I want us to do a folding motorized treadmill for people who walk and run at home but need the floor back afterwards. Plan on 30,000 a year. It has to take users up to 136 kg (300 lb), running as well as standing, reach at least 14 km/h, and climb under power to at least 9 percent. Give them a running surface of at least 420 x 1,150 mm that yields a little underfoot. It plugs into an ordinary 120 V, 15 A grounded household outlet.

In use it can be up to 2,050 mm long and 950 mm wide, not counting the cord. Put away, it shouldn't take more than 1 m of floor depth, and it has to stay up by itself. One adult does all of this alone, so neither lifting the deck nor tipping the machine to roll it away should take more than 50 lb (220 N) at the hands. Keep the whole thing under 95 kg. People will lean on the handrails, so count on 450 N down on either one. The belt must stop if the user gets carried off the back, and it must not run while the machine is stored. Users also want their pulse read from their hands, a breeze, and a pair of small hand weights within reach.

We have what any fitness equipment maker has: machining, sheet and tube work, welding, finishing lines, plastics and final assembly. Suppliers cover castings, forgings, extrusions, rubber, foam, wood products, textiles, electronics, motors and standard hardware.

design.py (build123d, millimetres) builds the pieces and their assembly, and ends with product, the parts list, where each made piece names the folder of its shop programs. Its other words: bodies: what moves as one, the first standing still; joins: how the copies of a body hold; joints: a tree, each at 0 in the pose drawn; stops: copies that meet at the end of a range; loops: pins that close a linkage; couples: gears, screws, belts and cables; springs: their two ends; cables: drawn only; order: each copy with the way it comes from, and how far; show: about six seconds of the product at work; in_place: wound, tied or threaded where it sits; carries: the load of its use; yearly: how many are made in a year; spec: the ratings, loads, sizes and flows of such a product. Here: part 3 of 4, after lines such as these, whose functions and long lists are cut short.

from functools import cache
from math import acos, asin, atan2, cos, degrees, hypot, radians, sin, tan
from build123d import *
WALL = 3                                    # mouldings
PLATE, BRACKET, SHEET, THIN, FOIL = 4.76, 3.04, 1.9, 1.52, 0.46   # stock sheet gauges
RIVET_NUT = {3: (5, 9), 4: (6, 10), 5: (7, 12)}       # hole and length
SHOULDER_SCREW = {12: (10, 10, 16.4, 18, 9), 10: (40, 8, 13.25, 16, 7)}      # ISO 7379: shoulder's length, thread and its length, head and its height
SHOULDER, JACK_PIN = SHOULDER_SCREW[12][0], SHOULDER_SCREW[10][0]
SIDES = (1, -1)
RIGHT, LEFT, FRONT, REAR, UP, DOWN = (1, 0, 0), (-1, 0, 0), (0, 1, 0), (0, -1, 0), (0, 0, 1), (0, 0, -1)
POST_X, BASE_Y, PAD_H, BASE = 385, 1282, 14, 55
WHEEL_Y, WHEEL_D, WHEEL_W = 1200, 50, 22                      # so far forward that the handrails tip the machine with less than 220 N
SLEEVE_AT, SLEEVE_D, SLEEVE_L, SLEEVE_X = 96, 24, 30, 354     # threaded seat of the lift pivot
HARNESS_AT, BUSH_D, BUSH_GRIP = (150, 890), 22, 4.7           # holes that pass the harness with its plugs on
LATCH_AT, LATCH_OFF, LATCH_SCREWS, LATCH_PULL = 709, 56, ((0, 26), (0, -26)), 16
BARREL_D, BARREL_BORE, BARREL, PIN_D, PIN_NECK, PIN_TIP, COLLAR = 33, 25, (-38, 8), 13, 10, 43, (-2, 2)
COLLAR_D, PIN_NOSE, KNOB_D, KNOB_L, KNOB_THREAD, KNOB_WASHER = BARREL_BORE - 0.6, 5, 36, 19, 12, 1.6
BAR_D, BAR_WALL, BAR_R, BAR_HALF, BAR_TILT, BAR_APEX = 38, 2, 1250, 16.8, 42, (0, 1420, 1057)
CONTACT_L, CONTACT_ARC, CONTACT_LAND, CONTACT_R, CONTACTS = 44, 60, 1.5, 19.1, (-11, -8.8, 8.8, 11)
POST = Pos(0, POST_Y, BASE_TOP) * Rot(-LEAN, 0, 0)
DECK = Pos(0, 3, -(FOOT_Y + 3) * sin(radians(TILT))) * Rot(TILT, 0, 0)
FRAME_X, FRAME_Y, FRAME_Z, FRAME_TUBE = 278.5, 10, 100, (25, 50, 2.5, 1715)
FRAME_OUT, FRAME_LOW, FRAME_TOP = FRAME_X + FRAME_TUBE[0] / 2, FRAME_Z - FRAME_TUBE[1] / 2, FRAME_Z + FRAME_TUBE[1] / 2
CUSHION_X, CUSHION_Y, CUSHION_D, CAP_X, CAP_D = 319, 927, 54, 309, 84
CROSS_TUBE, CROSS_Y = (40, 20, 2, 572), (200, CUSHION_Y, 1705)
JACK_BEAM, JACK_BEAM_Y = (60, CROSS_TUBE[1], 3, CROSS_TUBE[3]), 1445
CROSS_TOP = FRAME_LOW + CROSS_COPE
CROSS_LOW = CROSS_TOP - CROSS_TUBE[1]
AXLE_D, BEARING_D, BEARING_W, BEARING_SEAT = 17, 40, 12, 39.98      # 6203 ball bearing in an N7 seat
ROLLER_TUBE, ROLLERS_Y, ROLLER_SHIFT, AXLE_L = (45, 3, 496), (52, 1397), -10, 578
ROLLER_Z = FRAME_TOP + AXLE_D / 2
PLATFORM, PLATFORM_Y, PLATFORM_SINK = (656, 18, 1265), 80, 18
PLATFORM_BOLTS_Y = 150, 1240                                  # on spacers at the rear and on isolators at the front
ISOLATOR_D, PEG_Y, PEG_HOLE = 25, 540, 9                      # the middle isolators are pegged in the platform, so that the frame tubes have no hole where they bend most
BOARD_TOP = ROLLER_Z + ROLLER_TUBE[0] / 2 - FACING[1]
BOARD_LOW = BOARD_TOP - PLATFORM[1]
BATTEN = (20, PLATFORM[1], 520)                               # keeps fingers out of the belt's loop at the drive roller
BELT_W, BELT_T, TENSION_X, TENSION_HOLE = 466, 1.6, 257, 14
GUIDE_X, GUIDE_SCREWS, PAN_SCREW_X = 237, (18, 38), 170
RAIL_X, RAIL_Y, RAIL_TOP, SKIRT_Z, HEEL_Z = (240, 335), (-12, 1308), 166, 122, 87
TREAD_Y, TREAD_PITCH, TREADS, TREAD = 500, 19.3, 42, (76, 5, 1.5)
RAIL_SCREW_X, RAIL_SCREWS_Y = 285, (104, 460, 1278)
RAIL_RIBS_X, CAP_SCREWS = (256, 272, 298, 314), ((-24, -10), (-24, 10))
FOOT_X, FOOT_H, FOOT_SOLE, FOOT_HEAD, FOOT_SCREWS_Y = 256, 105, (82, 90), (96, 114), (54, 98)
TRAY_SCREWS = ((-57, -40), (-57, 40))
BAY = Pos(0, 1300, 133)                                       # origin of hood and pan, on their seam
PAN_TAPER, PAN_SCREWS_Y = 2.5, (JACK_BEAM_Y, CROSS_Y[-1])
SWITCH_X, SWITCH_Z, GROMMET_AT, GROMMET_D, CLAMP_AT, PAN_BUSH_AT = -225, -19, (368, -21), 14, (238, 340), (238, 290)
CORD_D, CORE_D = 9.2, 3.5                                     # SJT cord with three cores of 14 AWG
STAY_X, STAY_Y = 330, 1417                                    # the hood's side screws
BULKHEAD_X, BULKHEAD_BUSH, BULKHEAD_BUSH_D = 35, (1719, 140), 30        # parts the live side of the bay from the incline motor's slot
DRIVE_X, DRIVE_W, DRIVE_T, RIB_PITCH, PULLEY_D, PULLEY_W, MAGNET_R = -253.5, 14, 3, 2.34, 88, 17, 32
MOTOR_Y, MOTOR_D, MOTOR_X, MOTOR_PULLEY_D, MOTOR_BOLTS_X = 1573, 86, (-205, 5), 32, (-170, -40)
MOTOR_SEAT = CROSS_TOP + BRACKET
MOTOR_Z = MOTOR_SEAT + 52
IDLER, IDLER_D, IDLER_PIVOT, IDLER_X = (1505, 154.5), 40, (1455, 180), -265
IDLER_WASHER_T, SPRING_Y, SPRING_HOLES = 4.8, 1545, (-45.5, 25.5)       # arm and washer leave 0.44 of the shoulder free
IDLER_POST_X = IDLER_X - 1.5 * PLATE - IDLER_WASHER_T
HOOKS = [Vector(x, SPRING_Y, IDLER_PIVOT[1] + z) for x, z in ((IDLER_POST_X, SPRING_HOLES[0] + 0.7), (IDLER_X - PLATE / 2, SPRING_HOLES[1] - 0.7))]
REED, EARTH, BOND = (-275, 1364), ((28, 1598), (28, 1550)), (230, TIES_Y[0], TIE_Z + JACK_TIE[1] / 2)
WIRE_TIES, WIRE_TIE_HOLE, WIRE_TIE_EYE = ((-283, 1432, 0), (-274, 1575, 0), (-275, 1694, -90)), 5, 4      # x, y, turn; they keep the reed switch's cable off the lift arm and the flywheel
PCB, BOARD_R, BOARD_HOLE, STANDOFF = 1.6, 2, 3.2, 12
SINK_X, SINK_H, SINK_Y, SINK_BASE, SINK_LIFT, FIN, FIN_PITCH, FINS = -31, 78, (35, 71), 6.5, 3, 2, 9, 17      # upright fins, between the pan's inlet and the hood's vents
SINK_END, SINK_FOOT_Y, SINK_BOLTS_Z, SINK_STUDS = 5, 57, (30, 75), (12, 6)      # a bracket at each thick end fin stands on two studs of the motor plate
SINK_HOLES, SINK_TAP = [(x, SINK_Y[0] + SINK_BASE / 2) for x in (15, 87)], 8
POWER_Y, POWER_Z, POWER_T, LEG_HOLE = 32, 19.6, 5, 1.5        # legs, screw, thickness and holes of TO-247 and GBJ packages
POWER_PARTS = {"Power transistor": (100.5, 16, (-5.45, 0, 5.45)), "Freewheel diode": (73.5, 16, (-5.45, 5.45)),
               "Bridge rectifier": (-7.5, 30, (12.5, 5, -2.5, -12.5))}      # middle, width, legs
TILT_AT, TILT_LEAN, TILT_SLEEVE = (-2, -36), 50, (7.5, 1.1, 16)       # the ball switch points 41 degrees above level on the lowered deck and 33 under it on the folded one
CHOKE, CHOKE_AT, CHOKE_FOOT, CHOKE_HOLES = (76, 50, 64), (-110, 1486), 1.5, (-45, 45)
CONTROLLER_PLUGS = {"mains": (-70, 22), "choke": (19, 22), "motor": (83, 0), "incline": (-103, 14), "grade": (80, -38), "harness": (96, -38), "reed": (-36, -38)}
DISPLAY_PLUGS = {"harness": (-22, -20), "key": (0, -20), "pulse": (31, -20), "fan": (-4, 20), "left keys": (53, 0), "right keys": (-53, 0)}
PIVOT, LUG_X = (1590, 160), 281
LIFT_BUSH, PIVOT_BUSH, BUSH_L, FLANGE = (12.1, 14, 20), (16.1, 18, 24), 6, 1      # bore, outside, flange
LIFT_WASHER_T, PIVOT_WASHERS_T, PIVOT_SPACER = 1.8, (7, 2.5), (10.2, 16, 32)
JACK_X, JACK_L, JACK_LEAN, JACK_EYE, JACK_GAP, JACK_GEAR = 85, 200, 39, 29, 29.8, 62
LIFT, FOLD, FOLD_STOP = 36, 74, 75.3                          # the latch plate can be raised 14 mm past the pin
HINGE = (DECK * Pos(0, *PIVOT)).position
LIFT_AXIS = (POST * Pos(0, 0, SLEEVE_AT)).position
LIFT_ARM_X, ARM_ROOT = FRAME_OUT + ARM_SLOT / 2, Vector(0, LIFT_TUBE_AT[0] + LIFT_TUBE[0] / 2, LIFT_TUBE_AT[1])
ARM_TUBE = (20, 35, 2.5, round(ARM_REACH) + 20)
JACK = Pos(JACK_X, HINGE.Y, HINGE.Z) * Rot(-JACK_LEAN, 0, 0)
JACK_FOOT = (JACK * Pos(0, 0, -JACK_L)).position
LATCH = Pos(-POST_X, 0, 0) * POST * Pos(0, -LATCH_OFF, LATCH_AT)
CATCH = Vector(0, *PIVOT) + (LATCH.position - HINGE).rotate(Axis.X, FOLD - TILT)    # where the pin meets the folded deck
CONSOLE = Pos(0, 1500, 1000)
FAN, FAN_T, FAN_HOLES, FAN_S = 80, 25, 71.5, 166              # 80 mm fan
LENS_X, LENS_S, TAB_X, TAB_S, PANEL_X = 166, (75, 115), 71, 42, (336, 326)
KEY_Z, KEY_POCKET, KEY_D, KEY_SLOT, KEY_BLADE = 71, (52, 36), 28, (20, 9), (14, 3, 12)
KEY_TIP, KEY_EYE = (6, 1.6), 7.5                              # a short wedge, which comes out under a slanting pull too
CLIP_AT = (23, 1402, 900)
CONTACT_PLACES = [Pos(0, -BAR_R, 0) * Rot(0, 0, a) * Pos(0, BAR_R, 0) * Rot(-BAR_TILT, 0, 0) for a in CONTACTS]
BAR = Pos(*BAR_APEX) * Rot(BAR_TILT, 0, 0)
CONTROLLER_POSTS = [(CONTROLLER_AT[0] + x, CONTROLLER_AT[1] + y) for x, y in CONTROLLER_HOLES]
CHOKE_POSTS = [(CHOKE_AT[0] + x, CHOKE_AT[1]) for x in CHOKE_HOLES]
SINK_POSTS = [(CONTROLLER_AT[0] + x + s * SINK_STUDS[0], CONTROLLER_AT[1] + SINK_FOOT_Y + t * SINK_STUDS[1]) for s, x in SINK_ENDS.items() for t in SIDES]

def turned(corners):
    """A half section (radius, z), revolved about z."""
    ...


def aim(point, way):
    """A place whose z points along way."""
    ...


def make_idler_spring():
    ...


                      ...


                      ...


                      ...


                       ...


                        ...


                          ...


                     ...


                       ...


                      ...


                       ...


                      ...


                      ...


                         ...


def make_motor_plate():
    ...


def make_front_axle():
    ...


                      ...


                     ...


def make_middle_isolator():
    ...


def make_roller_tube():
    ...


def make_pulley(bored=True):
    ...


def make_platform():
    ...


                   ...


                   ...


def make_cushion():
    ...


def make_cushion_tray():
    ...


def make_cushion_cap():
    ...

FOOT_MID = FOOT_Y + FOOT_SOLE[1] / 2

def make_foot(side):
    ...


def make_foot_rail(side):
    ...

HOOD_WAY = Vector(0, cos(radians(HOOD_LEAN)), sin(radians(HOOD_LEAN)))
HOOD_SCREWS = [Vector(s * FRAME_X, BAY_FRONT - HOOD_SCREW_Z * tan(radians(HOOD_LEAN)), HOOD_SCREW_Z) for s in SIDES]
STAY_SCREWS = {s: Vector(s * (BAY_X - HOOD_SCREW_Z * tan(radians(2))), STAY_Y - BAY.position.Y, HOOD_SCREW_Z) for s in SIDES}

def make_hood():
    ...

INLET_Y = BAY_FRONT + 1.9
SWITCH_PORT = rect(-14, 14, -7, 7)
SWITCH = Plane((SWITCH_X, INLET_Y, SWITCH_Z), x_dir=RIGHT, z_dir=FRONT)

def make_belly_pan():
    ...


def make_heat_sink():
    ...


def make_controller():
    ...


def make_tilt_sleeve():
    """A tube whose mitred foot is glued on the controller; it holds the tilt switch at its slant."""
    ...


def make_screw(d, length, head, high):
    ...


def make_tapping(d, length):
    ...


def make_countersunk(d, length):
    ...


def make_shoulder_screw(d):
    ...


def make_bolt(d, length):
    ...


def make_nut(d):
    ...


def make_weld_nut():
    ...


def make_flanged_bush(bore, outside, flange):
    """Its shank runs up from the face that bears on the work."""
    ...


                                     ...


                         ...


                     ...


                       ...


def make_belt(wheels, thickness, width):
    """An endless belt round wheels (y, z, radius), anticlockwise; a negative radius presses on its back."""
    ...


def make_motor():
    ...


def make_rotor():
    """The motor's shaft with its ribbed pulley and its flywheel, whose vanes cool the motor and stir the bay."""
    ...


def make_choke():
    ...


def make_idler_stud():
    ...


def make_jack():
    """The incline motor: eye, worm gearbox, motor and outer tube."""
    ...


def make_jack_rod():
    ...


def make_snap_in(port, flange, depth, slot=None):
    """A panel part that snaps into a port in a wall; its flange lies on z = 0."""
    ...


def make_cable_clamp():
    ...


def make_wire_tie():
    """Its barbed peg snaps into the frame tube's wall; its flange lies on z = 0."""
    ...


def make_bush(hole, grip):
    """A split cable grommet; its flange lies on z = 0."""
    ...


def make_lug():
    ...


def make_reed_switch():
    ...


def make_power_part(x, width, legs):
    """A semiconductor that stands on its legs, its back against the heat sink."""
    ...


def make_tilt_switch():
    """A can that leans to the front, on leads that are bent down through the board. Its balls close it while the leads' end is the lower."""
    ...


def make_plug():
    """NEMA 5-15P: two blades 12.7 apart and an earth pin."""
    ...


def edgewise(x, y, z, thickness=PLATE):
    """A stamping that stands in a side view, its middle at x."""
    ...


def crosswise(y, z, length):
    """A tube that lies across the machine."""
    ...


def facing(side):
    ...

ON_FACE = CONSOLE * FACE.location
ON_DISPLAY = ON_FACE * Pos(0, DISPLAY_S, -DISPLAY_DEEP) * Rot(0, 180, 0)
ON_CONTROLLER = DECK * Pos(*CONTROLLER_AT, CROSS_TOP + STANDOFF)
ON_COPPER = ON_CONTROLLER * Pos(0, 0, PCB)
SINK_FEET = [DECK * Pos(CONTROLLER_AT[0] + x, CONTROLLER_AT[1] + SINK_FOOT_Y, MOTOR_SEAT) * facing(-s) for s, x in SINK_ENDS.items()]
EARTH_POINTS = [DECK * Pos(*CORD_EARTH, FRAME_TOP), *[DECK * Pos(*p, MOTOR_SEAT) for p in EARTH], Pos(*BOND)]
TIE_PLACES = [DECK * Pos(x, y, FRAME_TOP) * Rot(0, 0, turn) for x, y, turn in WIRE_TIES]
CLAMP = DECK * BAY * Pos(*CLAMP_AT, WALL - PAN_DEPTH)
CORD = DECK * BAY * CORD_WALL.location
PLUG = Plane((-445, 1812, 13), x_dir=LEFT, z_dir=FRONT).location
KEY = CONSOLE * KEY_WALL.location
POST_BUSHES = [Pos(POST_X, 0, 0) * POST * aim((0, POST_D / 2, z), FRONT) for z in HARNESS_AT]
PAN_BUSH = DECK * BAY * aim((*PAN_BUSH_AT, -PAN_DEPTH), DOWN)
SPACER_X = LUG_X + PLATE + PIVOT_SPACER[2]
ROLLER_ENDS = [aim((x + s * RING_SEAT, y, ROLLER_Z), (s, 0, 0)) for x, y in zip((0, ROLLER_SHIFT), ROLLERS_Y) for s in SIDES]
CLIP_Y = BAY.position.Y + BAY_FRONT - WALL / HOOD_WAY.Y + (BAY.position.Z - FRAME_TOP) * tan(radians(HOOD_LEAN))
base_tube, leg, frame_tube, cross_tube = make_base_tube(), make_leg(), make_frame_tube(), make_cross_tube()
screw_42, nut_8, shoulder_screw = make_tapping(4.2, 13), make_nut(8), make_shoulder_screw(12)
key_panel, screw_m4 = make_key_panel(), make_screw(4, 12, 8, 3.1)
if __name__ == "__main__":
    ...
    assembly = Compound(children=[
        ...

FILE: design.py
        *[aim((s * LIFT_ARM_X + t * ARM_TUBE[0] / 2, HINGE.Y, HINGE.Z), (-t, 0, 0)) * make_flanged_bush(*PIVOT_BUSH) for t in SIDES for s in SIDES],  # Pivot bush
        *[aim((s * (SLEEVE_X - SHOULDER), LIFT_AXIS.Y, LIFT_AXIS.Z), (-s, 0, 0)) * shoulder_screw for s in SIDES],  # Lift screw
        *[aim((x, LIFT_AXIS.Y, LIFT_AXIS.Z), way) * make_ring(12.2, 20, LIFT_WASHER_T) for x, way in ((SLEEVE_X, LEFT), (SLEEVE_X - SHOULDER, RIGHT))],  # Lift washer

        JACK * make_jack(),  # Incline motor-1
        JACK * Pos(0, 0, -JACK_L) * make_jack_rod(),  # Incline rod-1
        *[aim((JACK_X + JACK_PIN / 2, p.Y, p.Z), RIGHT) * make_shoulder_screw(10) for p in (JACK_FOOT, HINGE)],  # Jack bolt
        *[aim((JACK_X - JACK_PIN / 2, p.Y, p.Z), LEFT) * nut_8 for p in (JACK_FOOT, HINGE)],  # Jack nut
        *[DECK * Pos(s * FRAME_X, FRAME_Y, FRAME_Z) * frame_tube for s in SIDES],  # Frame tube
        *[DECK * crosswise(y, CROSS_TOP - CROSS_TUBE[1] / 2, CROSS_TUBE[3]) * cross_tube for y in CROSS_Y],  # Cross tube
        DECK * crosswise(JACK_BEAM_Y, CROSS_TOP - JACK_BEAM[1] / 2, JACK_BEAM[3]) * make_jack_beam(),  # Jack beam-1
        *[DECK * edgewise(s * (LUG_X + PLATE / 2), *PIVOT) * make_pivot_lug() for s in SIDES],  # Pivot lug
        *[DECK * aim((s * LUG_X, *PIVOT), (-s, 0, 0)) * make_weld_nut() for s in SIDES],  # Pivot nut
        *[DECK * aim((s * SPACER_X, *PIVOT), (-s, 0, 0)) * make_ring(*PIVOT_SPACER) for s in SIDES],  # Pivot spacer
        DECK * aim((LUG_X + PLATE, *PIVOT), RIGHT) * make_ring(16.2, 24, PIVOT_WASHERS_T[0]),  # Pivot washer-1
        DECK * aim((SPACER_X, *PIVOT), LEFT) * make_ring(16.2, 24, PIVOT_WASHERS_T[1]),  # Thrust washer-1

        *[DECK * aim((s * SPACER_X, *PIVOT), (s, 0, 0)) * make_ring(10.5, 20, 2) for s in SIDES],  # Spacer washer
        *[DECK * aim((s * (SPACER_X + 2), *PIVOT), (s, 0, 0)) * make_bolt(10, 50) for s in SIDES],  # Pivot screw
        *[DECK * edgewise(JACK_X + s * (JACK_GAP + PLATE) / 2, *PIVOT) * make_jack_arch() for s in SIDES],  # Jack arch
        *[DECK * Pos(s * TENSION_X, FRAME_Y - (s < 0) * PLATE, ROLLER_Z) * facing(s) * Rot(90, 0, 0) * make_rear_plate() for s in SIDES],  # Rear plate
        DECK * Pos(-FRAME_OUT, CATCH.Y, CATCH.Z + PIN_D / 2 + PLATE) * Rot(0, 180, 0) * make_latch_plate(),  # Latch plate-1
        *[DECK * Pos(s * CUSHION_X, CUSHION_Y, CROSS_LOW - PLATE) * facing(s) * make_cushion_plate() for s in SIDES],  # Cushion plate
        DECK * Pos(0, MOTOR_Y, CROSS_TOP) * make_motor_plate(),  # Motor plate-1
        DECK * edgewise(BULKHEAD_X + THIN / 2, 0, 0, THIN) * make_bulkhead(),  # Bulkhead-1
        DECK * edgewise(IDLER_POST_X, *IDLER_PIVOT) * make_idler_post(),  # Idler post-1
        *[DECK * Pos(s * FRAME_X, CLIP_Y, FRAME_TOP) * Rot(0, 0, 90) * make_hood_clip() for s in SIDES],  # Hood clip
        *[DECK * Pos(s * STAY_X, STAY_Y, FRAME_TOP) * facing(s) * make_hood_stay() for s in SIDES],  # Hood stay
        *[DECK * Pos(s * (GUIDE_X + SHEET), CUSHION_Y, CROSS_TOP) * facing(s) * make_belt_guide() for s in SIDES],  # Belt guide
        *[DECK * Pos(s * (GUIDE_X - x), CUSHION_Y, CROSS_TOP + SHEET) * screw_42 for x in GUIDE_SCREWS for s in SIDES],  # Guide screw
        *[DECK * Pos(s * FRAME_X, PLATFORM_BOLTS_Y[0], FRAME_TOP) * make_ring(8.4, 25, BOARD_LOW - FRAME_TOP) for s in SIDES],  # Platform spacer
        *[DECK * Pos(s * FRAME_X, PLATFORM_BOLTS_Y[1], FRAME_TOP) * make_isolator() for s in SIDES],  # Isolator
        *[DECK * Pos(s * FRAME_X, PEG_Y, FRAME_TOP) * make_middle_isolator() for s in SIDES],  # Middle isolator
        *[DECK * Pos(s * CUSHION_X, CUSHION_Y, CROSS_LOW) * make_cushion() for s in SIDES],  # Cushion
        *[DECK * Pos(s * CUSHION_X, CUSHION_Y, CROSS_LOW) * facing(s) * make_cushion_tray() for s in SIDES],  # Cushion tray
        *[DECK * aim((s * (CUSHION_X + x), CUSHION_Y + y, CROSS_LOW - PLATE - WALL), DOWN) * make_screw(4, 8, 8, 3.1) for x, y in TRAY_SCREWS for s in SIDES],  # Tray screw
        DECK * Pos(0, PLATFORM_Y, BOARD_TOP) * make_platform(),  # Platform-1
        DECK * Pos(0, PLATFORM_Y, BOARD_TOP) * make_facing(),  # Facing-1
        DECK * crosswise(PLATFORM_Y + PLATFORM[2] - BATTEN[0] / 2, BOARD_LOW - BATTEN[1] / 2, BATTEN[2]) * make_batten(),  # Batten-1
        *[DECK * Pos(s * FRAME_X, y, BOARD_TOP) * make_countersunk(8, 100) for y in PLATFORM_BOLTS_Y for s in SIDES],  # Platform bolt
        *[DECK * aim((s * FRAME_X, y, FRAME_LOW), DOWN) * nut_8 for y in PLATFORM_BOLTS_Y for s in SIDES],  # Platform nut
        DECK * Pos(-AXLE_L / 2, ROLLERS_Y[0], ROLLER_Z) * Rot(90, 0, 0) * Rot(0, 0, -90) * make_rear_axle(),  # Rear axle-1
        DECK * crosswise(ROLLERS_Y[1], ROLLER_Z, AXLE_L) * make_front_axle(),  # Front axle-1
        DECK * aim((-ROLLER_TUBE[2] / 2, ROLLERS_Y[0], ROLLER_Z), RIGHT) * make_roller_tube(),  # Rear roller-1
        DECK * aim((ROLLER_SHIFT - ROLLER_TUBE[2] / 2, ROLLERS_Y[1], ROLLER_Z), RIGHT) * make_roller_tube(),  # Drive roller-1
        *[DECK * end * make_ring(AXLE_D, 24.4, BEARING_W) for end in ROLLER_ENDS],  # Inner ring
        *[DECK * end * make_ring(24.5, BEARING_D, BEARING_W) for end in ROLLER_ENDS],  # Outer ring
        *[DECK * end * Pos(0, 0, BEARING_W) * make_retainer() for end in ROLLER_ENDS],  # Retainer
        *[DECK * aim((s * TENSION_X, FRAME_Y - PLATE, ROLLER_Z), REAR) * make_screw(8, 65, 13, 8) for s in SIDES],  # Tension bolt
        *[DECK * aim((s * FRAME_X, ROLLERS_Y[1], FRAME_LOW), DOWN) * make_ring(8.4, 15, 0.8) for s in SIDES],  # Axle washer
        *[DECK * aim((s * FRAME_X, ROLLERS_Y[1], FRAME_LOW - 0.8), DOWN) * make_bolt(8, 80) for s in SIDES],  # Axle bolt
        *[DECK * Pos(s * FRAME_X, ROLLERS_Y[1], FRAME_TOP + AXLE_D) * nut_8 for s in SIDES],  # Axle nut
        DECK * edgewise(DRIVE_X, ROLLERS_Y[1], ROLLER_Z, 0) * make_pulley(),  # Pulley-1
        DECK * aim((DRIVE_X - PULLEY_W / 2, ROLLERS_Y[1] - MAGNET_R, ROLLER_Z), RIGHT) * make_rod(8, 3),  # Magnet-1
        DECK * make_belt([(y, ROLLER_Z, ROLLER_TUBE[0] / 2) for y in ROLLERS_Y], BELT_T, BELT_W),  # Walking belt-1
        DECK * Pos(0, MOTOR_Y, MOTOR_Z) * make_motor(),  # Drive motor-1
        DECK * aim((DRIVE_X, MOTOR_Y, MOTOR_Z), RIGHT) * make_rotor(),  # Rotor-1
        *[DECK * aim((x, MOTOR_Y, CROSS_TOP), DOWN) * make_ring(8.4, 15, 0.8) for x in MOTOR_BOLTS_X],  # Motor washer
        *[DECK * aim((x, MOTOR_Y, CROSS_TOP - 0.8), DOWN) * make_bolt(8, 16) for x in MOTOR_BOLTS_X],  # Motor bolt
        DECK * Pos(DRIVE_X, 0, 0) * make_belt([(ROLLERS_Y[1], ROLLER_Z, PULLEY_D / 2), (MOTOR_Y, MOTOR_Z, MOTOR_PULLEY_D / 2), (*IDLER, -IDLER_D / 2)], DRIVE_T, DRIVE_W),  # Motor belt-1
        DECK * edgewise(IDLER_X - PLATE / 2, *IDLER_PIVOT) * make_idler_arm(),  # Idler arm-1
        DECK * aim((IDLER_POST_X + PLATE / 2 + SHOULDER, *IDLER_PIVOT), RIGHT) * shoulder_screw,  # Idler screw-1
        DECK * aim((IDLER_POST_X + PLATE / 2, *IDLER_PIVOT), RIGHT) * make_ring(12.2, 24, IDLER_WASHER_T),  # Idler washer-1
        DECK * aim((IDLER_POST_X - PLATE / 2, *IDLER_PIVOT), LEFT) * make_nut(10),  # Idler nut-1
        DECK * aim((IDLER_X, *IDLER), RIGHT) * make_idler_stud(),  # Idler stud-1
        DECK * aim((DRIVE_X - PULLEY_W / 2, *IDLER), RIGHT) * make_ring(12.1, IDLER_D, PULLEY_W),  # Idler pulley-1
        DECK * aim((IDLER_X - PLATE, *IDLER), LEFT) * nut_8,  # Stud nut-1
        DECK * Plane(HOOKS[0], x_dir=Vector(FRONT).cross(HOOKS[1] - HOOKS[0]), z_dir=HOOKS[1] - HOOKS[0]).location * make_idler_spring(),  # Idler spring-1
        DECK * Pos(*REED, FRAME_TOP) * make_reed_switch(),  # Reed switch-1
        DECK * Pos(*REED, FRAME_TOP + 12) * make_screw(3, 20, 5.6, 2.4),  # Reed screw-1
        DECK * Pos(*REED, FRAME_TOP) * make_rivet_nut(3),  # Reed nut-1
        *[DECK * Pos(*p, CROSS_TOP) * make_ring(3, 4.2, STANDOFF) for p in CONTROLLER_POSTS],  # Standoff
        ON_CONTROLLER * make_controller(),  # Controller-1
        *[DECK * Pos(*p, CROSS_TOP + STANDOFF + PCB) * make_screw(3, 6, 5.6, 2.4) for p in CONTROLLER_POSTS],  # Controller screw
        ON_COPPER * Pos(0, 0, SINK_LIFT) * make_heat_sink(),  # Heat sink-1
        *[ON_COPPER * Pos(*p) * make_ring(3.2, 7, SINK_LIFT) for p in SINK_HOLES],  # Sink spacer
        *[ON_CONTROLLER * aim((*p, 0), DOWN) * make_screw(3, 12, 5.6, 2.4) for p in SINK_HOLES],  # Sink screw
        *[place * make_sink_bracket() for place in SINK_FEET],  # Sink bracket
        *[place * aim((-SHEET, 0, z), LEFT) * make_screw(3, 8, 5.6, 2.4) for z in SINK_BOLTS_Z for place in SINK_FEET],  # Bracket screw
        *[DECK * Pos(*p, CROSS_TOP) * make_rod(4, 12) for p in SINK_POSTS],  # Bracket stud
        *[DECK * Pos(*p, MOTOR_SEAT + SHEET) * make_nut(4) for p in SINK_POSTS],  # Bracket nut
        ON_COPPER * Pos(*TILT_AT) * Rot(90 - TILT_LEAN, 0, 0) * make_tilt_sleeve(),  # Tilt sleeve-1
        ON_COPPER * Pos(*TILT_AT) * make_tilt_switch(),  # Tilt switch-1
        ON_COPPER * make_power_part(*POWER_PARTS["Power transistor"]),  # Power transistor-1
        ON_COPPER * make_power_part(*POWER_PARTS["Freewheel diode"]),  # Freewheel diode-1
        ON_COPPER * make_power_part(*POWER_PARTS["Bridge rectifier"]),  # Bridge rectifier-1
        *[ON_COPPER * aim((x, SINK_Y[0] - POWER_T, POWER_Z), REAR) * make_screw(3, 10, 5.6, 2.4) for x, *_ in POWER_PARTS.values()],  # Power screw
        DECK * Pos(*CHOKE_AT, MOTOR_SEAT) * make_choke(),  # Choke-1
        *[DECK * Pos(*p, MOTOR_SEAT + CHOKE_FOOT) * screw_m4 for p in CHOKE_POSTS],  # Choke screw
        *[DECK * aim((*p, CROSS_TOP), DOWN) * make_nut(4) for p in CHOKE_POSTS],  # Choke nut
        *[place * make_ring(4.3, 8, 0.5) for place in EARTH_POINTS],  # Lock washer
        *[place * Pos(0, 0, 0.5) * make_lug() for place in EARTH_POINTS],  # Earth lug
        *[place * Pos(0, 0, 1.3) * screw_m4 for place in EARTH_POINTS],  # Earth screw
        *[DECK * aim((*p, CROSS_TOP), DOWN) * make_nut(4) for p in EARTH],  # Earth nut
        *[place * make_rivet_nut(4) for place in (EARTH_POINTS[-1], EARTH_POINTS[0])],  # Bond nut
        *[place * make_wire_tie() for place in TIE_PLACES],  # Wire tie
        *[place * make_bush(BUSH_D, BUSH_GRIP) for place in POST_BUSHES],  # Cable bush
        PAN_BUSH * make_bush(BUSH_D, WALL),  # Pan bush-1
        DECK * aim((BULKHEAD_X + THIN, *BULKHEAD_BUSH), RIGHT) * make_bush(BULKHEAD_BUSH_D, THIN),  # Bulkhead bush-1
        CLAMP * make_cable_clamp(),  # Cable clamp-1
        PLUG * make_plug(),  # Plug-1
        DECK * BAY * make_belly_pan(),  # Belly pan-1
        *[DECK * aim((s * PAN_SCREW_X, PAN_SCREWS_Y[0], CROSS_LOW - WALL), DOWN) * screw_m4 for s in SIDES],  # Jack beam screw
        *[DECK * aim((s * PAN_SCREW_X, PAN_SCREWS_Y[1], CROSS_LOW - WALL), DOWN) * screw_42 for s in SIDES],  # Pan screw

        DECK * BAY * SWITCH.location * make_snap_in(SWITCH_PORT, 4, 24),  # Breaker-1
        CORD * Rot(180, 0, 0) * turned([(CORD_D / 2, 3), (9, 3), (9, 0), (6.9, 0), (6.9, -3.5), (7.5, -3.5), (6.5, -9), (CORD_D / 2, -9)]),  # Grommet-1
        DECK * BAY * make_hood(),  # Hood-1
        *[DECK * BAY * aim(p, HOOD_WAY) * screw_42 for p in HOOD_SCREWS],  # Hood screw
        *[DECK * BAY * aim(p, (s, 0, tan(radians(2)))) * screw_42 for s, p in STAY_SCREWS.items()],  # Stay screw
        DECK * make_foot_rail(1),  # Right rail-1
        DECK * make_foot_rail(-1),  # Left rail-1
        *[DECK * Pos(s * RAIL_SCREW_X, y, BOARD_TOP + WALL) * make_tapping(4.2, 19) for y in RAIL_SCREWS_Y for s in SIDES],  # Rail screw
        *[DECK * Pos(s * CAP_X, CUSHION_Y, RAIL_TOP + TREAD[2]) * facing(s) * make_cushion_cap() for s in SIDES],  # Cushion cap
        *[DECK * aim((s * (CAP_X + x), CUSHION_Y + y, RAIL_TOP - WALL), DOWN) * make_tapping(2.9, 9.5) for x, y in CAP_SCREWS for s in SIDES],  # Cap screw
        DECK * Pos(FOOT_X, FOOT_MID, 0) * make_foot(1),  # Right foot-1
        DECK * Pos(-FOOT_X, FOOT_MID, 0) * make_foot(-1),  # Left foot-1
        *[DECK * aim((s * FRAME_X, y, FRAME_LOW - WALL), DOWN) * make_screw(5, 16, 9.5, 3.7) for y in FOOT_SCREWS_Y for s in SIDES],  # Foot screw
        *[DECK * aim((s * FRAME_X, y, FRAME_LOW), DOWN) * make_rivet_nut(5) for y in FOOT_SCREWS_Y for s in SIDES],  # Foot nut
    ])


# ---- The product

def copies(count, *names): return [f"{name}-{k + 1}" for name in names for k in range(count)]
def one(*names): return copies(1, *names)
def two(*names): return copies(2, *names)
def four(*names): return copies(4, *names)
def six(*names): return copies(6, *names)
def eight(*names): return copies(8, *names)
def made(material, finish, *names, **more): return {n: dict(folder=n.lower().replace(" ", "_"), material=material, finish=finish, **more) for n in names}
def bought(name, *names, **more): return {n: dict(bought=name, **more) for n in names}
def joined(how, first, second): return [[a, b, how] for a in first for b in second]
def paired(how, first, second): return [[a, b, how] for a, b in zip(first, second)]
def at(place, *point): return [round(v, 3) for v in (place * Pos(*point)).position]
def way(place, *vector): return [round(v, 5) for v in (place * Pos(*vector)).position - place.position]
def put(names, source, travel): return {"put": names, "from": list(source), "travel": travel}
def inward(name, travel): return [put([f"{name}-1"], RIGHT, travel), put([f"{name}-2"], LEFT, travel)]
def outward(name, travel): return [put([f"{name}-1"], LEFT, travel), put([f"{name}-2"], RIGHT, travel)]
def group(name, first, *steps): return {"group": name, "steps": [{"put": [first]}, *steps]}
def hinge(name, on, moves, point, **more): return dict(name=name, type="hinge", on=on, moves=moves, at=list(point), axis=[1, 0, 0]) | more


def on(body, place, *points): return [(body, at(place, *p)) for p in points]
def plugged(name, x, y): return on("deck", ON_COPPER * Pos(*CONTROLLER_PLUGS[name]), (x, y, 32), (x, y, 1))
def lugged(body, k): return on(body, EARTH_POINTS[k], (0, 26, 4), (0, 15, 3.1))
def dropped(x): return on("deck", PAN_BUSH, (x, 0, 25), (x, 0, 0), (x, 0, -12))
def clamped(x, z): return on("deck", CLAMP, (x, -12, z), (x, 4, z), (x, 30, z + 22))
def tied(k): return on("deck", TIE_PLACES[k], (0, -3, WIRE_TIE_EYE), (0, 3, WIRE_TIE_EYE))
def crossed(y, z): return on("deck", DECK * Pos(0, *BULKHEAD_BUSH), (190, y - 5, z - 5), (110, y + 3, z), (BULKHEAD_X + 5, y, z), (BULKHEAD_X - 8, y, z), (16, y - 30, z + 8))
def jacked(y): return on("jack", JACK, (125, y, -JACK_GEAR), (142, y, -JACK_GEAR))

def wired(name): return on("stand", ON_DISPLAY * Pos(*DISPLAY_PLUGS[name]), (0, 0, 20), (0, 0, PCB + 1))


def cable(d, finish, *runs):
    """A cable that passes each of its points on the way from the one before to the one after."""
    stops = [stop for run in runs for stop in run]
    points = [Vector(p) for _, p in stops]
    legs = [(b - a).normalized() for a, b in zip(points, points[1:])]
    ways = [a + b for a, b in zip(legs[:1] + legs, legs + legs[-1:])]
    return {"d": d, "finish": finish, "through": [[body, p, [round(v, 3) for v in w.normalized()]] for (body, p), w in zip(stops, ways)]}


def rivet_nut(d, name):
    thread = {"male": False, "d": d, "pitch": {3: 0.5, 4: 0.7, 5: 0.8}[d], "from": [0, 0, -RIVET_NUT[d][1] / 2], "to": [0, 0, -RIVET_NUT[d][1]]}
    return bought(f"rivet nut M{d}, knurled, flush head", name, material=STEEL, finish="zinc steel", threads=[thread])


def shoulder_screw_of(d, *names):
    length, size, reach, *_ = SHOULDER_SCREW[d]
    thread = {"male": True, "d": size, "pitch": {8: 1.25, 10: 1.5}[size], "from": [0, 0, -length], "to": [0, 0, -length - reach]}
    return bought(f"socket shoulder screw ISO 7379 {d} x {length}, M{size}, with locking patch", *names, material="alloy steel 42CrMo4", finish="blackened steel", threads=[thread])


def nylon(size, name): return bought(f"nylon spacer {size}", name, material="PA6", finish="white plastic")


def roller(k, axle):
    ends = (2 * k - 1, RIGHT), (2 * k, LEFT)
    return [*[put([f"Inner ring-{n}", f"Outer ring-{n}"], side, 20) for n, side in ends], put([axle], RIGHT, 560), *[put([f"Retainer-{n}"], side, 60) for n, side in ends]]


def rail(k, name):
    return group(name.lower(), f"{name}-1", put([f"Cushion cap-{k}"], TOP, 50), put([f"Cap screw-{k}", f"Cap screw-{k + 2}"], BOTTOM, 15))


STEEL, HIGH_STEEL, COAT, DARK, GREY = "mild steel S235", "structural steel S355", "#c3c7cc paint", "#55595e plastic", "#a9aeb4 plastic"
TOP, BOTTOM, AHEAD, ASTERN = (way(DECK, *v) for v in (UP, DOWN, FRONT, REAR))
OUT, IN, JACK_WAY, KEY_WAY = way(ON_FACE, *UP), way(ON_FACE, *DOWN), way(JACK, *UP), way(KEY, *UP)
BLACK, RED, EARTHED = "black rubber", "#c0281e plastic", "green plastic"
FLOOR, BREAKER = Pos(), DECK * BAY * Pos(SWITCH_X, INLET_Y, SWITCH_Z)
ACTUATOR = "incline actuator 120 V 90 W 6000 N, 200 closed, stroke 95, self-locking to 8000 N, with limit switches, thermal cut-out and position potentiometer"
MOTOR = "treadmill motor 130 V DC 1.5 kW 5000 rpm with thermal cut-out, fan flywheel and pulley"
FEET_DOWN = LIFT - 4.7          # the fold angle that keeps the rear feet on the floor at full incline

product = {
    "name": "Folding motorized treadmill",
    "yearly": 30000,
    "pieces": {
        **made(STEEL, COAT, "Base tube", "Right upright", "Left upright", "Pivot sleeve", "Jack lug", "Post cap", "Socket",
               "Console beam", "Crossbar", "Leg", "Handrail"),
        **made(HIGH_STEEL, COAT, "Base tie", "Jack tie", "Console arm", "Frame tube", "Cross tube", "Jack beam"),
        **made(STEEL, COAT, "Lift tube", "Lift plate", "Lift arm", "Pivot lug", "Jack arch", "Rear plate", "Latch plate",
               "Cushion plate", "Motor plate", "Bulkhead", "Idler post", "Hood clip", "Hood stay"),
        **made(STEEL, "zinc steel", "Belt guide", "Idler arm", "Sink bracket", "Rear roller", "Drive roller"),
        **made("steel C45", "steel", "Front axle", "Rear axle"),
        **made("cold-heading steel C10C", "zinc steel", "Latch pin",
               threads=[{"male": True, "d": 8, "pitch": 1.25, "from": [0, 0, BARREL[0] - 1.5], "to": [0, 0, BARREL[0] - KNOB_THREAD]}]),
        **made("spring steel", "blackened steel", "Latch spring", "Idler spring"),
        **made("stainless steel 304", "chrome", "Pulse contact"),
        **made("cast iron", "#55595e paint", "Dumbbell"),
        **made("MDF", "black paint", "Platform", "Batten"),
        **made("phenolic laminate", "black plastic", "Facing"),
        **made("PP", GREY, "Right rail", "Left rail"),
        **made("PP", DARK, "Right foot", "Left foot", "End cap", "Cushion tray"),
        **made("ABS V0", GREY, "Hood", "Belly pan", "Tilt sleeve"),
        **made("ABS", GREY, "Console", "Console base", "Grille", "Key panel", "Cushion cap"),
        **made("rubber NR", DARK, "Handrail cap"),
        **made("ABS", DARK, "Latch knob"),
        **made("ABS", RED, "Key"),
        **made("PC", "clear", "Lens"),
        **made("PA6-GF30", DARK, "Pulley", "Leg cap", "Latch housing", "Key clip"),
        **made("stainless spring steel 301", "steel", "Clip tongue", flexible=True),
        **made("PA6", DARK, "Wheel"),
        **made("rubber NR", "black rubber", "Pad", "Isolator", "Middle isolator", "Cushion"),
        **made("foam", "black rubber", "Grip"),
        **made("aluminium 6063-T6", "aluminium", "Heat sink"),
        **made("FR4", "green plastic", "Controller", "Console board"),
        **bought("TAPPING 4.2x13", "Leg cap screw", "End cap screw", "Guide screw", "Pan screw", "Hood screw", "Stay screw"),
        **bought("TAPPING 4.8x16", "Pad screw"), **bought("ISO7045 M5x16", "Foot screw", "Handrail screw"),      # machine screws without a lock nut or washer have a locking patch
        **bought("TAPPING 4.2x50", "Cheek screw"), **bought("pan head screw M4, 100 long, class 4.8, threaded over 25, headed to order", "Latch bolt", material="cold-heading steel C10C", finish="zinc steel",
                 threads=[{"male": True, "d": 4, "pitch": 0.7, "from": [0, 0, -75], "to": [0, 0, -100]}]), **bought("saddle washer 4.5 x 12 for a 60 mm tube", "Latch saddle", material=STEEL, finish="zinc steel"), **bought("TAPPING 4.2x35", "Console screw"),
        **bought("TAPPING 4.2x19", "Rail screw"), **bought("ISO7045 M4x8", "Tray screw"), **bought("ISO7045 M4x12", "Earth screw", "Choke screw", "Jack beam screw"), **bought("ISO10511 M4", "Earth nut", "Choke nut", "Bracket nut", "Latch nut"),
        **bought("ISO7045 M3x8", "Bracket screw"), **bought("STUD M4x12", "Bracket stud"), **bought("RIVET 2x3", "Clip rivet"),
        **bought("TAPPING 3.5x32", "Fan screw"), **bought("ISO7045 M3x20", "Reed screw"), **bought("ISO7045 M3x10", "Power screw"), **bought("ISO7045 M3x12", "Sink screw"),
        **bought("TAPPING 2.9x9.5", "Display screw", "Grille screw", "Cap screw"),
        **bought("ISO7380 M8x65", "Leg bolt"), **bought("ISO10642 M8x100", "Platform bolt"), **bought("ISO4762 M8x65 fully threaded", "Tension bolt"),
        **bought("ISO4017 M10x50", "Pivot screw"), **bought("ISO7089 M10", "Spacer washer"), **bought("ISO4017 M8x16", "Motor bolt"), **bought("ISO4017 M8x80", "Axle bolt"),
        **bought("ISO7040 M10", "Idler nut"), **bought("ISO7040 M8", "Jack nut", "Leg nut", "Platform nut", "Stud nut", "Axle nut"),
        **bought("ISO7045 M3x6", "Controller screw"), **bought("STANDOFF M3x12", "Standoff"),
        **nylon("12.2 x 20 x 1.8", "Lift washer"), **nylon("16.2 x 24 x 7", "Pivot washer"), **nylon("16.2 x 24 x 2.5", "Thrust washer"), **nylon("12.2 x 24 x 4.8", "Idler washer"),
        **nylon("8.4 x 25 x 12", "Platform spacer"), **nylon("3.2 x 7 x 3", "Sink spacer"),
        **bought("flanged plastic plain bearing 12 x 14 x 6", "Lift bush", material="PA6-GF30", finish=DARK),
        **bought("flanged plastic plain bearing 16 x 18 x 6", "Pivot bush", material="PA6-GF30", finish=DARK),
        **bought("steel spacer 10.2 x 16 x 32", "Pivot spacer", material="steel C45", finish="zinc steel"),
        **bought("DIN 929 weld nut M10", "Pivot nut", material=STEEL, finish=COAT, threads=[{"male": False, "d": 10, "pitch": 1.5, "from": [0, 0, 0], "to": [0, 0, 8]}]),
        **bought("grooved pin ISO 8745 8 x 45, grooved over half its length", "Wheel pin", material=STEEL, finish="zinc steel"),
        **bought("push-on toothed retainer for a 17 mm shaft", "Retainer", material="spring steel", finish="blackened steel"), **bought("INSERT M8x12", "Knob insert"), **bought("ISO7089 M8", "Knob washer"),
        **rivet_nut(3, "Reed nut"), **rivet_nut(4, "Bond nut"), **rivet_nut(5, "Foot nut"), **rivet_nut(5, "Handrail nut"),
        **bought("BEARING 6203", "Inner ring", "Outer ring"), **bought("MAGNET 8x3", "Magnet"),
        **shoulder_screw_of(12, "Lift screw", "Idler screw"), **shoulder_screw_of(10, "Jack bolt"),
        **bought("endless treadmill belt 466 x 2830 x 1.6, PVC on polyester", "Walking belt", material="rubber", finish="black rubber", grams=2400),
        **bought("ribbed belt 6 PJ 559", "Motor belt", material="rubber", finish="black rubber", grams=30),
        **bought(MOTOR, "Drive motor", material=STEEL, finish="black paint", grams=6000,
                 threads=[{"male": False, "d": 8, "pitch": 1.25, "from": [x, 0, MOTOR_SEAT - MOTOR_Z], "to": [x, 0, MOTOR_SEAT - MOTOR_Z + 16]} for x in MOTOR_BOLTS_X]),
        **bought(MOTOR, "Rotor", material=STEEL, finish="steel"),
        **bought(ACTUATOR, "Incline motor", material=STEEL, finish="black paint", grams=1600),
        **bought(ACTUATOR, "Incline rod", material=STEEL, finish="zinc steel", grams=300),
        **bought("ball-bearing belt idler 40 x 17 on an M8 stud", "Idler stud", material=STEEL, finish="zinc steel",
                 threads=[{"male": True, "d": 8, "pitch": 1.25, "from": [0, 0, 0], "to": [0, 0, -15]}]),
        **bought("ball-bearing belt idler 40 x 17 on an M8 stud", "Idler pulley", material="PA6", finish=DARK),
        **bought("MOSFET 300 V 70 A in TO-247, with insulating pad", "Power transistor", material="bakelite", finish="black plastic", grams=6),
        **bought("fast diode 600 V 30 A in TO-247, with insulating pad", "Freewheel diode", material="bakelite", finish="black plastic", grams=6),
        **bought("bridge rectifier 600 V 25 A in GBJ", "Bridge rectifier", material="bakelite", finish="black plastic", grams=7),
        **bought("ball tilt switch SW-520D, 12 V 20 mA", "Tilt switch", material="brass C260", finish="green plastic", grams=1),
        **bought("DC choke 2 mH 16 A on an EI 76 core, with flying leads", "Choke", material=STEEL, finish="black paint", grams=1300),
        **bought("NEMA 5-15P plug, moulded on a three-core SJT cord of 14 AWG, 15 A", "Plug", material="PVC", finish="black plastic", grams=40),
        **bought("DIN 6798 toothed lock washer M4", "Lock washer", material="spring steel", finish="zinc steel"),
        **bought("DIN 6798 toothed lock washer M8", "Motor washer", "Axle washer", material="spring steel", finish="zinc steel"),      # they also earth the motor and the drive roller
        **bought("crimp ring lug M4", "Earth lug", material="copper", finish="tin", grams=1),
        **bought("split rubber cable grommet for a 22 mm hole, 4.7 grip", "Cable bush", material="rubber", finish=BLACK),
        **bought("split rubber cable grommet for a 22 mm hole, 3 grip", "Pan bush", material="rubber", finish=BLACK),
        **bought("split rubber cable grommet for a 30 mm hole, 1.5 grip", "Bulkhead bush", material="rubber", finish=BLACK),
        **bought("push-mount cable tie", "Cable clamp", material="PA6", finish=DARK),
        **bought("push-mount cable tie for a 5 mm hole", "Wire tie", material="PA6", finish=DARK),
        **bought("reed switch with mounting flange", "Reed switch", material="ABS", finish=DARK, grams=4),
        **bought("snap-in rocker switch and circuit breaker 120 V 15 A", "Breaker", material="PA6", finish=RED, grams=20),
        **bought("snap-in strain relief grommet for a 9.2 mm cord", "Grommet", material="PA6", finish=DARK, grams=2),
        **bought("snap-in slot switch for a safety key", "Key switch", material="PA6", finish=DARK, grams=8),
        **bought("fan 80 x 25, 12 V 2 W", "Fan", material="PBT-GF30", finish=DARK, grams=80),
        **bought("backlit LCD module 98 x 40, 5 V, I2C", "Display", material="glass", finish="#7fa58a plastic", grams=45),
        **bought("capacitive keypad module, 4 keys, 5 V, I2C with an address pin", "Keypad", material="FR4", finish="green plastic", grams=8),
    },
    "bodies": {
        "stand": [],
        "right wheel": ["Wheel-1"], "left wheel": ["Wheel-2"],
        "latch": one("Latch pin", "Latch knob", "Knob insert", "Knob washer"),
        "key": one("Key"), "clip": one("Key clip", "Clip tongue") + two("Clip rivet"),
        "lift frame": one("Lift tube") + two("Lift plate", "Lift arm", "Lift bush") + four("Pivot bush"),
        "jack rod": one("Incline rod"), "jack": one("Incline motor"),
        "deck": one("Latch plate", "Motor plate", "Idler post", "Platform", "Batten", "Rear axle", "Front axle", "Walking belt", "Drive motor", "Motor belt", "Idler screw",
                    "Idler washer", "Idler nut", "Idler spring", "Reed switch", "Reed screw", "Reed nut", "Controller", "Heat sink", "Tilt switch", "Tilt sleeve", *POWER_PARTS, "Belly pan", "Breaker", "Grommet", "Cable clamp", "Hood",
                    "Right rail", "Left rail", "Right foot", "Left foot", "Jack beam", "Bulkhead", "Bulkhead bush", "Pan bush", "Facing", "Choke", "Pivot washer", "Thrust washer")
        + two("Frame tube", "Pivot lug", "Pivot screw", "Pivot spacer", "Spacer washer", "Pivot nut", "Jack arch", "Rear plate", "Cushion plate", "Hood clip", "Belt guide", "Cushion",
              "Cushion tray", "Tension bolt", "Axle bolt", "Axle washer", "Axle nut", "Motor bolt", "Motor washer", "Hood screw", "Hood stay", "Stay screw", "Cushion cap", "Sink screw",
              "Sink spacer", "Platform spacer", "Choke screw", "Choke nut", "Pan screw", "Jack beam screw", "Isolator", "Middle isolator", "Sink bracket", "Earth nut")
        + four("Guide screw", "Platform bolt", "Platform nut", "Bracket screw", "Bracket stud", "Bracket nut", "Tray screw", "Inner ring", "Retainer", "Foot screw", "Foot nut", "Cap screw")
        + six("Rail screw") + eight("Standoff", "Controller screw")
        + copies(3, "Cross tube", "Power screw", "Earth screw", "Lock washer", "Earth lug", "Wire tie") + ["Jack bolt-2", "Jack nut-2", "Bond nut-2"],
        "rear roller": ["Rear roller-1", "Outer ring-1", "Outer ring-2"],
        "front roller": ["Drive roller-1", "Outer ring-3", "Outer ring-4", "Pulley-1", "Magnet-1"],
        "rotor": one("Rotor"),
        "idler arm": one("Idler arm", "Idler stud", "Stud nut"), "idler": one("Idler pulley"),
    },
    "joins": [
        # MIG welds of the stand, the lift frame and the deck frame
        *joined("weld", one("Base tie", "Jack tie"), two("Base tube")), *joined("weld", two("Jack lug"), one("Jack tie")),
        *[j for other in ("Base tube", "Pivot sleeve", "Post cap") for j in paired("weld", one("Right upright", "Left upright"), two(other))],
        *paired("weld", two("Socket", "Console arm"), two("Post cap") * 2), *joined("weld", one("Console beam", "Crossbar"), two("Console arm")),
        *joined("weld", two("Lift plate", "Lift arm"), one("Lift tube")),
        *joined("weld", copies(3, "Cross tube") + one("Jack beam"), two("Frame tube")), *paired("weld", two("Pivot lug", "Rear plate", "Hood clip", "Hood stay"), two("Frame tube") * 4),
        *joined("weld", one("Latch plate", "Idler post"), ["Frame tube-2"]), *joined("weld", two("Cushion plate"), ["Cross tube-2"]),
        *joined("weld", two("Jack arch") + one("Motor plate", "Bulkhead"), ["Jack beam-1", "Cross tube-3"]), *paired("weld", two("Pivot nut"), two("Pivot lug")),
        *paired("press", two("Lift bush") + four("Pivot bush"), two("Lift plate") + two("Lift arm") * 2),
        # the pulley is pressed on a knurl; the inner rings slide on their axles, and the retainers' teeth bite there
        *paired("press", four("Outer ring"), ["Rear roller-1"] * 2 + ["Drive roller-1"] * 2), *paired("press", four("Retainer"), ["Rear axle-1"] * 2 + ["Front axle-1"] * 2),
        ["Pulley-1", "Drive roller-1", "press"], ["Magnet-1", "Pulley-1", "glue"], *joined("glue", one("Batten", "Facing"), one("Platform")), *joined("press", eight("Standoff"), one("Motor plate")),
        *joined("press", two("Middle isolator"), one("Platform")), *joined("press", four("Bracket stud"), one("Motor plate")),
        *paired("press", two("Wheel pin", "Handrail cap", "Grip"), two("Leg cap", "Handrail", "Handrail")),
        ["Knob insert-1", "Latch knob-1", "press"],      # melted in; its knurl, which is larger than the hole, is not drawn
        *paired("crimp", four("Foot nut") + one("Reed nut") + two("Bond nut", "Handrail nut"),
                two("Frame tube") * 2 + ["Frame tube-2", "Jack tie-1", "Frame tube-2"] + two("Handrail")),      # upset behind the wall
        # adhesive tape under the pulse contacts, the lens, the key panels and the keypads
        *joined("glue", four("Pulse contact"), one("Crossbar")), *joined("glue", one("Lens") + two("Key panel"), one("Console")),
        *paired("glue", two("Keypad"), two("Key panel")), ["Display-1", "Console board-1", "solder"], *joined("solder", one(*POWER_PARTS, "Tilt switch"), one("Controller")),
        *joined("glue", one("Tilt switch", "Controller"), one("Tilt sleeve")),
        *joined("snap", one("Breaker", "Grommet", "Cable clamp"), one("Belly pan")), *joined("snap", copies(3, "Wire tie"), ["Frame tube-2"]), ["Key switch-1", "Console-1", "snap"],
        *joined("rests", two("Dumbbell"), one("Console")),
    ],

    "joints": [
        # as the incline rises, the deck turns on the fold hinge by itself and its rear feet slide on the floor
        hinge("incline", "stand", "lift frame", LIFT_AXIS, range=[0, LIFT], after={"fold": FEET_DOWN + 1}, holds_by=one("Incline motor", "Incline rod")),
        hinge("fold", "lift frame", "deck", HINGE, axis=[-1, 0, 0], range=[0, FOLD_STOP], after={"latch": LATCH_PULL}, holds_by=one("Latch pin", "Latch plate")),
        hinge("jack swing", "stand", "jack rod", JACK_FOOT),
        dict(name="stroke", type="slide", on="jack rod", moves="jack", at=list(JACK_FOOT), axis=JACK_WAY),
        hinge("motor", "deck", "rotor", at(DECK, DRIVE_X, MOTOR_Y, MOTOR_Z)),
        hinge("front roller", "deck", "front roller", at(DECK, 0, ROLLERS_Y[1], ROLLER_Z)),
        hinge("rear roller", "deck", "rear roller", at(DECK, 0, ROLLERS_Y[0], ROLLER_Z)),
        hinge("idler arm", "deck", "idler arm", at(DECK, IDLER_X, *IDLER_PIVOT), range=[0, 5]),      # it also swings 5 degrees into the belt as this stretches
        hinge("idler", "idler arm", "idler", at(DECK, DRIVE_X, *IDLER)),
        hinge("right wheel", "stand", "right wheel", (POST_X, WHEEL_Y, WHEEL_D / 2)),
        hinge("left wheel", "stand", "left wheel", (-POST_X, WHEEL_Y, WHEEL_D / 2)),
        dict(name="latch", type="slide", on="stand", moves="latch", at=list(LATCH.position), axis=[-1, 0, 0], range=[0, LATCH_PULL]),
        dict(name="key", type="slide", on="stand", moves="key", at=list(KEY.position), axis=KEY_WAY, range=[0, KEY_BLADE[2] - 3], comes_out=True),
        hinge("clip", "stand", "clip", at(Pos(*CLIP_AT), 0, -1, 16), slack=True),
    ],
    "stops": [{"joint": "latch", "at": 0, "between": one("Knob washer", "Latch housing")}, {"joint": "latch", "at": LATCH_PULL, "between": one("Latch pin", "Latch housing")},
              {"joint": "fold", "at": FOLD_STOP, "between": one("Right rail", "Crossbar")}],
    "loops": [{"between": ["jack", "deck"], "at": list(JACK.position), "axis": [1, 0, 0]}],
    "couples": [{"follows": "front roller", "drive": "motor", "between": one("Pulley", "Rotor"), "belt": "Motor belt-1"},
                {"follows": "rear roller", "drive": "front roller", "between": one("Rear roller", "Drive roller"), "belt": "Walking belt-1"},
                {"follows": "idler", "drive": "motor", "between": one("Idler pulley", "Rotor"), "belt": "Motor belt-1", "crossed": True}],
    "springs": [{"copy": "Latch spring-1", "from": ["stand", at(LATCH, BARREL[0] + WALL, 0, 0)], "to": ["latch", at(LATCH, COLLAR[0], 0, 0)]},
                {"copy": "Idler spring-1", "from": ["deck", at(DECK, *HOOKS[0])], "to": ["idler arm", at(DECK, *HOOKS[1])]}],
    "cables": [
        # the key's cord: over the crossbar, threaded through the clip, and the loop that hangs from it
        cable(2, RED, on("key", KEY, (0, 0, KEY_EYE + 1.5), (5, -6, 30)), on("stand", FLOOR, (24, 1420, 1078), (27, 1399, 1057)),
              on("clip", Pos(*CLIP_AT), (0, 2, 30), (0, 1.5, 16), (0, 1.5, -13), (0, -1.2, -17.2), (0, -4.5, -22), (-2, 2, -180), (4, 2, -335), (15, 2, -379),
                 (22, 2, -335), (13, 2, -160), (1, 1, -18))),
        # mains: the cord over the left base tube, live through the breaker, neutral, earth, and the bonds to the stand and the incline motor
        cable(CORD_D, BLACK, on("stand", PLUG, (0, 0, -36), (0, 0, -60)), on("stand", FLOOR, (-442, 1700, 25), (-420, 1672, 100)), on("deck", CORD, (0, 0, -35), (0, 0, -3), (0, 0, 12))),
        cable(CORE_D, BLACK, on("deck", CORD, (0, 0, 12)), on("deck", DECK, (-300, 1680, 136), (-255, 1705, 136)), on("deck", BREAKER, (-8, -34, 6), (-6, -24, 0))),
        cable(CORE_D, BLACK, on("deck", BREAKER, (6, -24, 0), (10, -34, 8)), plugged("mains", 0, 0)),
        cable(CORE_D, "white plastic", on("deck", CORD, (0, 0, 12)), on("deck", DECK, (-300, 1672, 138), (-220, 1680, 146)), plugged("mains", 7.5, 0)),
        cable(CORE_D, EARTHED, on("deck", CORD, (0, 0, 12)), on("deck", DECK, (-308, 1680, 117), (-300, 1695, 128), (-286, 1691, 133)), lugged("deck", 0)),
        cable(3, EARTHED, lugged("stand", 3)[::-1], on("stand", FLOOR, (215, 1480, 42), (165, 1505, 32), (150, 1555, 30), (195, 1588, 36)),      # slack for incline and fold
              dropped(-3), clamped(0, 4.5), crossed(0, -6), on("deck", DECK, (20, 1618, 125), (24, 1615, 100)), lugged("deck", 1)[1:]),
        cable(2, EARTHED, jacked(16), clamped(0, 14), crossed(-6, -4), on("deck", DECK, (14, 1612, 135), (20, 1590, 105)), lugged("deck", 2)),
        # drive motor, choke, incline motor with its potentiometer, and reed switch
        *[cable(3, finish, on("deck", DECK, (x, MOTOR_Y + MOTOR_D / 2, MOTOR_Z), (x, 1632, MOTOR_Z + 4)), plugged("motor", pin, 0))
          for finish, x, pin in ((RED, -32, 0), (BLACK, -18, 7.5))],
        *[cable(3, BLACK, on("deck", DECK, (x, CHOKE_AT[1] + 20, MOTOR_SEAT + 51), (x, 1520, 172), (x, MOTOR_Y, 190), (x, 1630, 178), (x + 34, 1684, 172)), plugged("choke", pin, 0))
          for x, pin in ((-128, 0), (-120, 7.5))],
        cable(6, BLACK, jacked(0), clamped(3.2, 9.5), crossed(0, 6), on("deck", DECK, (-40, 1680, 160), (-170, 1675, 160)), plugged("incline", 7.62, 0)),
        cable(3, BLACK, jacked(-14), clamped(-3, 13.5), crossed(-6, 2), on("deck", DECK, (0, 1650, 150)), plugged("grade", 2.5, 0)),
        cable(2.5, BLACK, on("deck", DECK, (REED[0] - 6, REED[1], FRAME_TOP + 3), (-292, 1397, 128), (-286, 1417, 130)), tied(0),
              on("deck", DECK, (-283, 1460, 128), (-283, 1535, 128), (-283.5, 1556, 128), (-276.5, 1565, 128)), tied(1),
              on("deck", DECK, (-275, 1605, 128), (-277.5, 1634, 128), (-282.5, 1648, 127), (-283, 1684, 127)), tied(2),
              on("deck", ON_COPPER * Pos(*CONTROLLER_PLUGS["reed"]), (-12, 6, 18), (0, 0.5, 11), (1.25, 0, 1))),
        # harness: from the console down the right upright, with a slack loop under the deck
        cable(6, BLACK, wired("harness")[::-1], on("stand", CONSOLE, (250, 50, 105), (353, 50, 108), (385, -5, 55), (385, -18, -5)),
              on("stand", POST_BUSHES[1], (0, 0, 8), (0, 0, -12)), on("stand", Pos(POST_X, 0, 0) * POST, *[(0, 5, z) for z in range(HARNESS_AT[1] - 30, HARNESS_AT[0], -85)]),
              on("stand", POST_BUSHES[0], (0, 0, -12), (0, 0, 12)), on("stand", FLOOR, (362, 1445, 170), (345, 1480, 85), (310, 1520, 40)),
              dropped(3), clamped(-3.2, 8), crossed(5, 0), on("deck", DECK, (8, 1650, 142)), plugged("harness", 7.5, 0)),
        # key switch, fan, keypads and pulse contacts
        cable(2.5, BLACK, on("stand", KEY, (0, 0, -28), (0, 12, -46)), wired("key")),
        cable(2.5, BLACK, on("stand", ON_FACE, (0, FAN_S - FAN / 2, -30), (0, FAN_S - FAN / 2 - 12, -34)), wired("fan")),
        *[cable(3, BLACK, on("stand", ON_FACE, (s * 210, sum(LENS_S) / 2, -PCB), (s * 195, 88, -14), (s * 110, 80, -28)), wired(name))
          for s, name in ((1, "right keys"), (-1, "left keys"))],

        *[cable(1.5, BLACK, on("stand", BAR * place, (0, 0, CONTACT_R), (0, 0, 10)),
                on("stand", BAR, *[(s * BAR_R * sin(radians(a)), BAR_R * (cos(radians(a)) - 1) + 8, 9) for a in (14, BAR_HALF)]),
                on("stand", CONSOLE, (s * 372, -108, 40), (s * 374, -55, 50), (s * 356, 20, 86), (s * 200, 42, 95)), wired("pulse"))
          for place, s in zip(CONTACT_PLACES, (1, 1, -1, -1))],
    ],
    "order": [
        {"put": ["Base tube-1"]}, put(one("Jack tie", "Base tie"), LEFT, 20), put(["Base tube-2"], LEFT, 20), put(two("Jack lug"), UP, 40),
        put(one("Right upright", "Left upright"), UP, 20), *outward("Pivot sleeve", 40), put(two("Post cap"), UP, 20), put(two("Socket"), UP, 20),
        put(two("Console arm"), UP, 40), put(one("Console beam"), UP, 40), put(one("Crossbar"), UP, 50),
        group("lift frame", "Lift tube-1", put(two("Lift arm"), FRONT, 20), *inward("Lift plate", 20), *inward("Lift bush", 10),
              put(two("Pivot bush"), RIGHT, 10), put(four("Pivot bush")[2:], LEFT, 10)),
        group("rear roller", "Rear roller-1", *roller(1, "Rear axle-1")),
        group("front roller", "Drive roller-1", *roller(2, "Front axle-1"), put(one("Pulley"), LEFT, 70), put(one("Magnet"), LEFT, 10)),
        # the motor, the incline actuator and the idler on its stud each come assembled
        group("motor", "Drive motor-1", put(one("Rotor"), LEFT, 160)),
        group("jack", "Incline motor-1", put(one("Incline rod"), way(JACK, *DOWN), 130)),
        group("idler", "Idler arm-1", put(one("Idler stud", "Idler pulley"), RIGHT, 20), put(one("Stud nut"), LEFT, 15)),
        group("motor plate", "Motor plate-1", put(eight("Standoff") + four("Bracket stud"), BOTTOM, 20)),
        group("tilt switch", "Tilt sleeve-1", put(one("Tilt switch"), way(DECK * Rot(-TILT_LEAN, 0, 0), *DOWN), 25)),
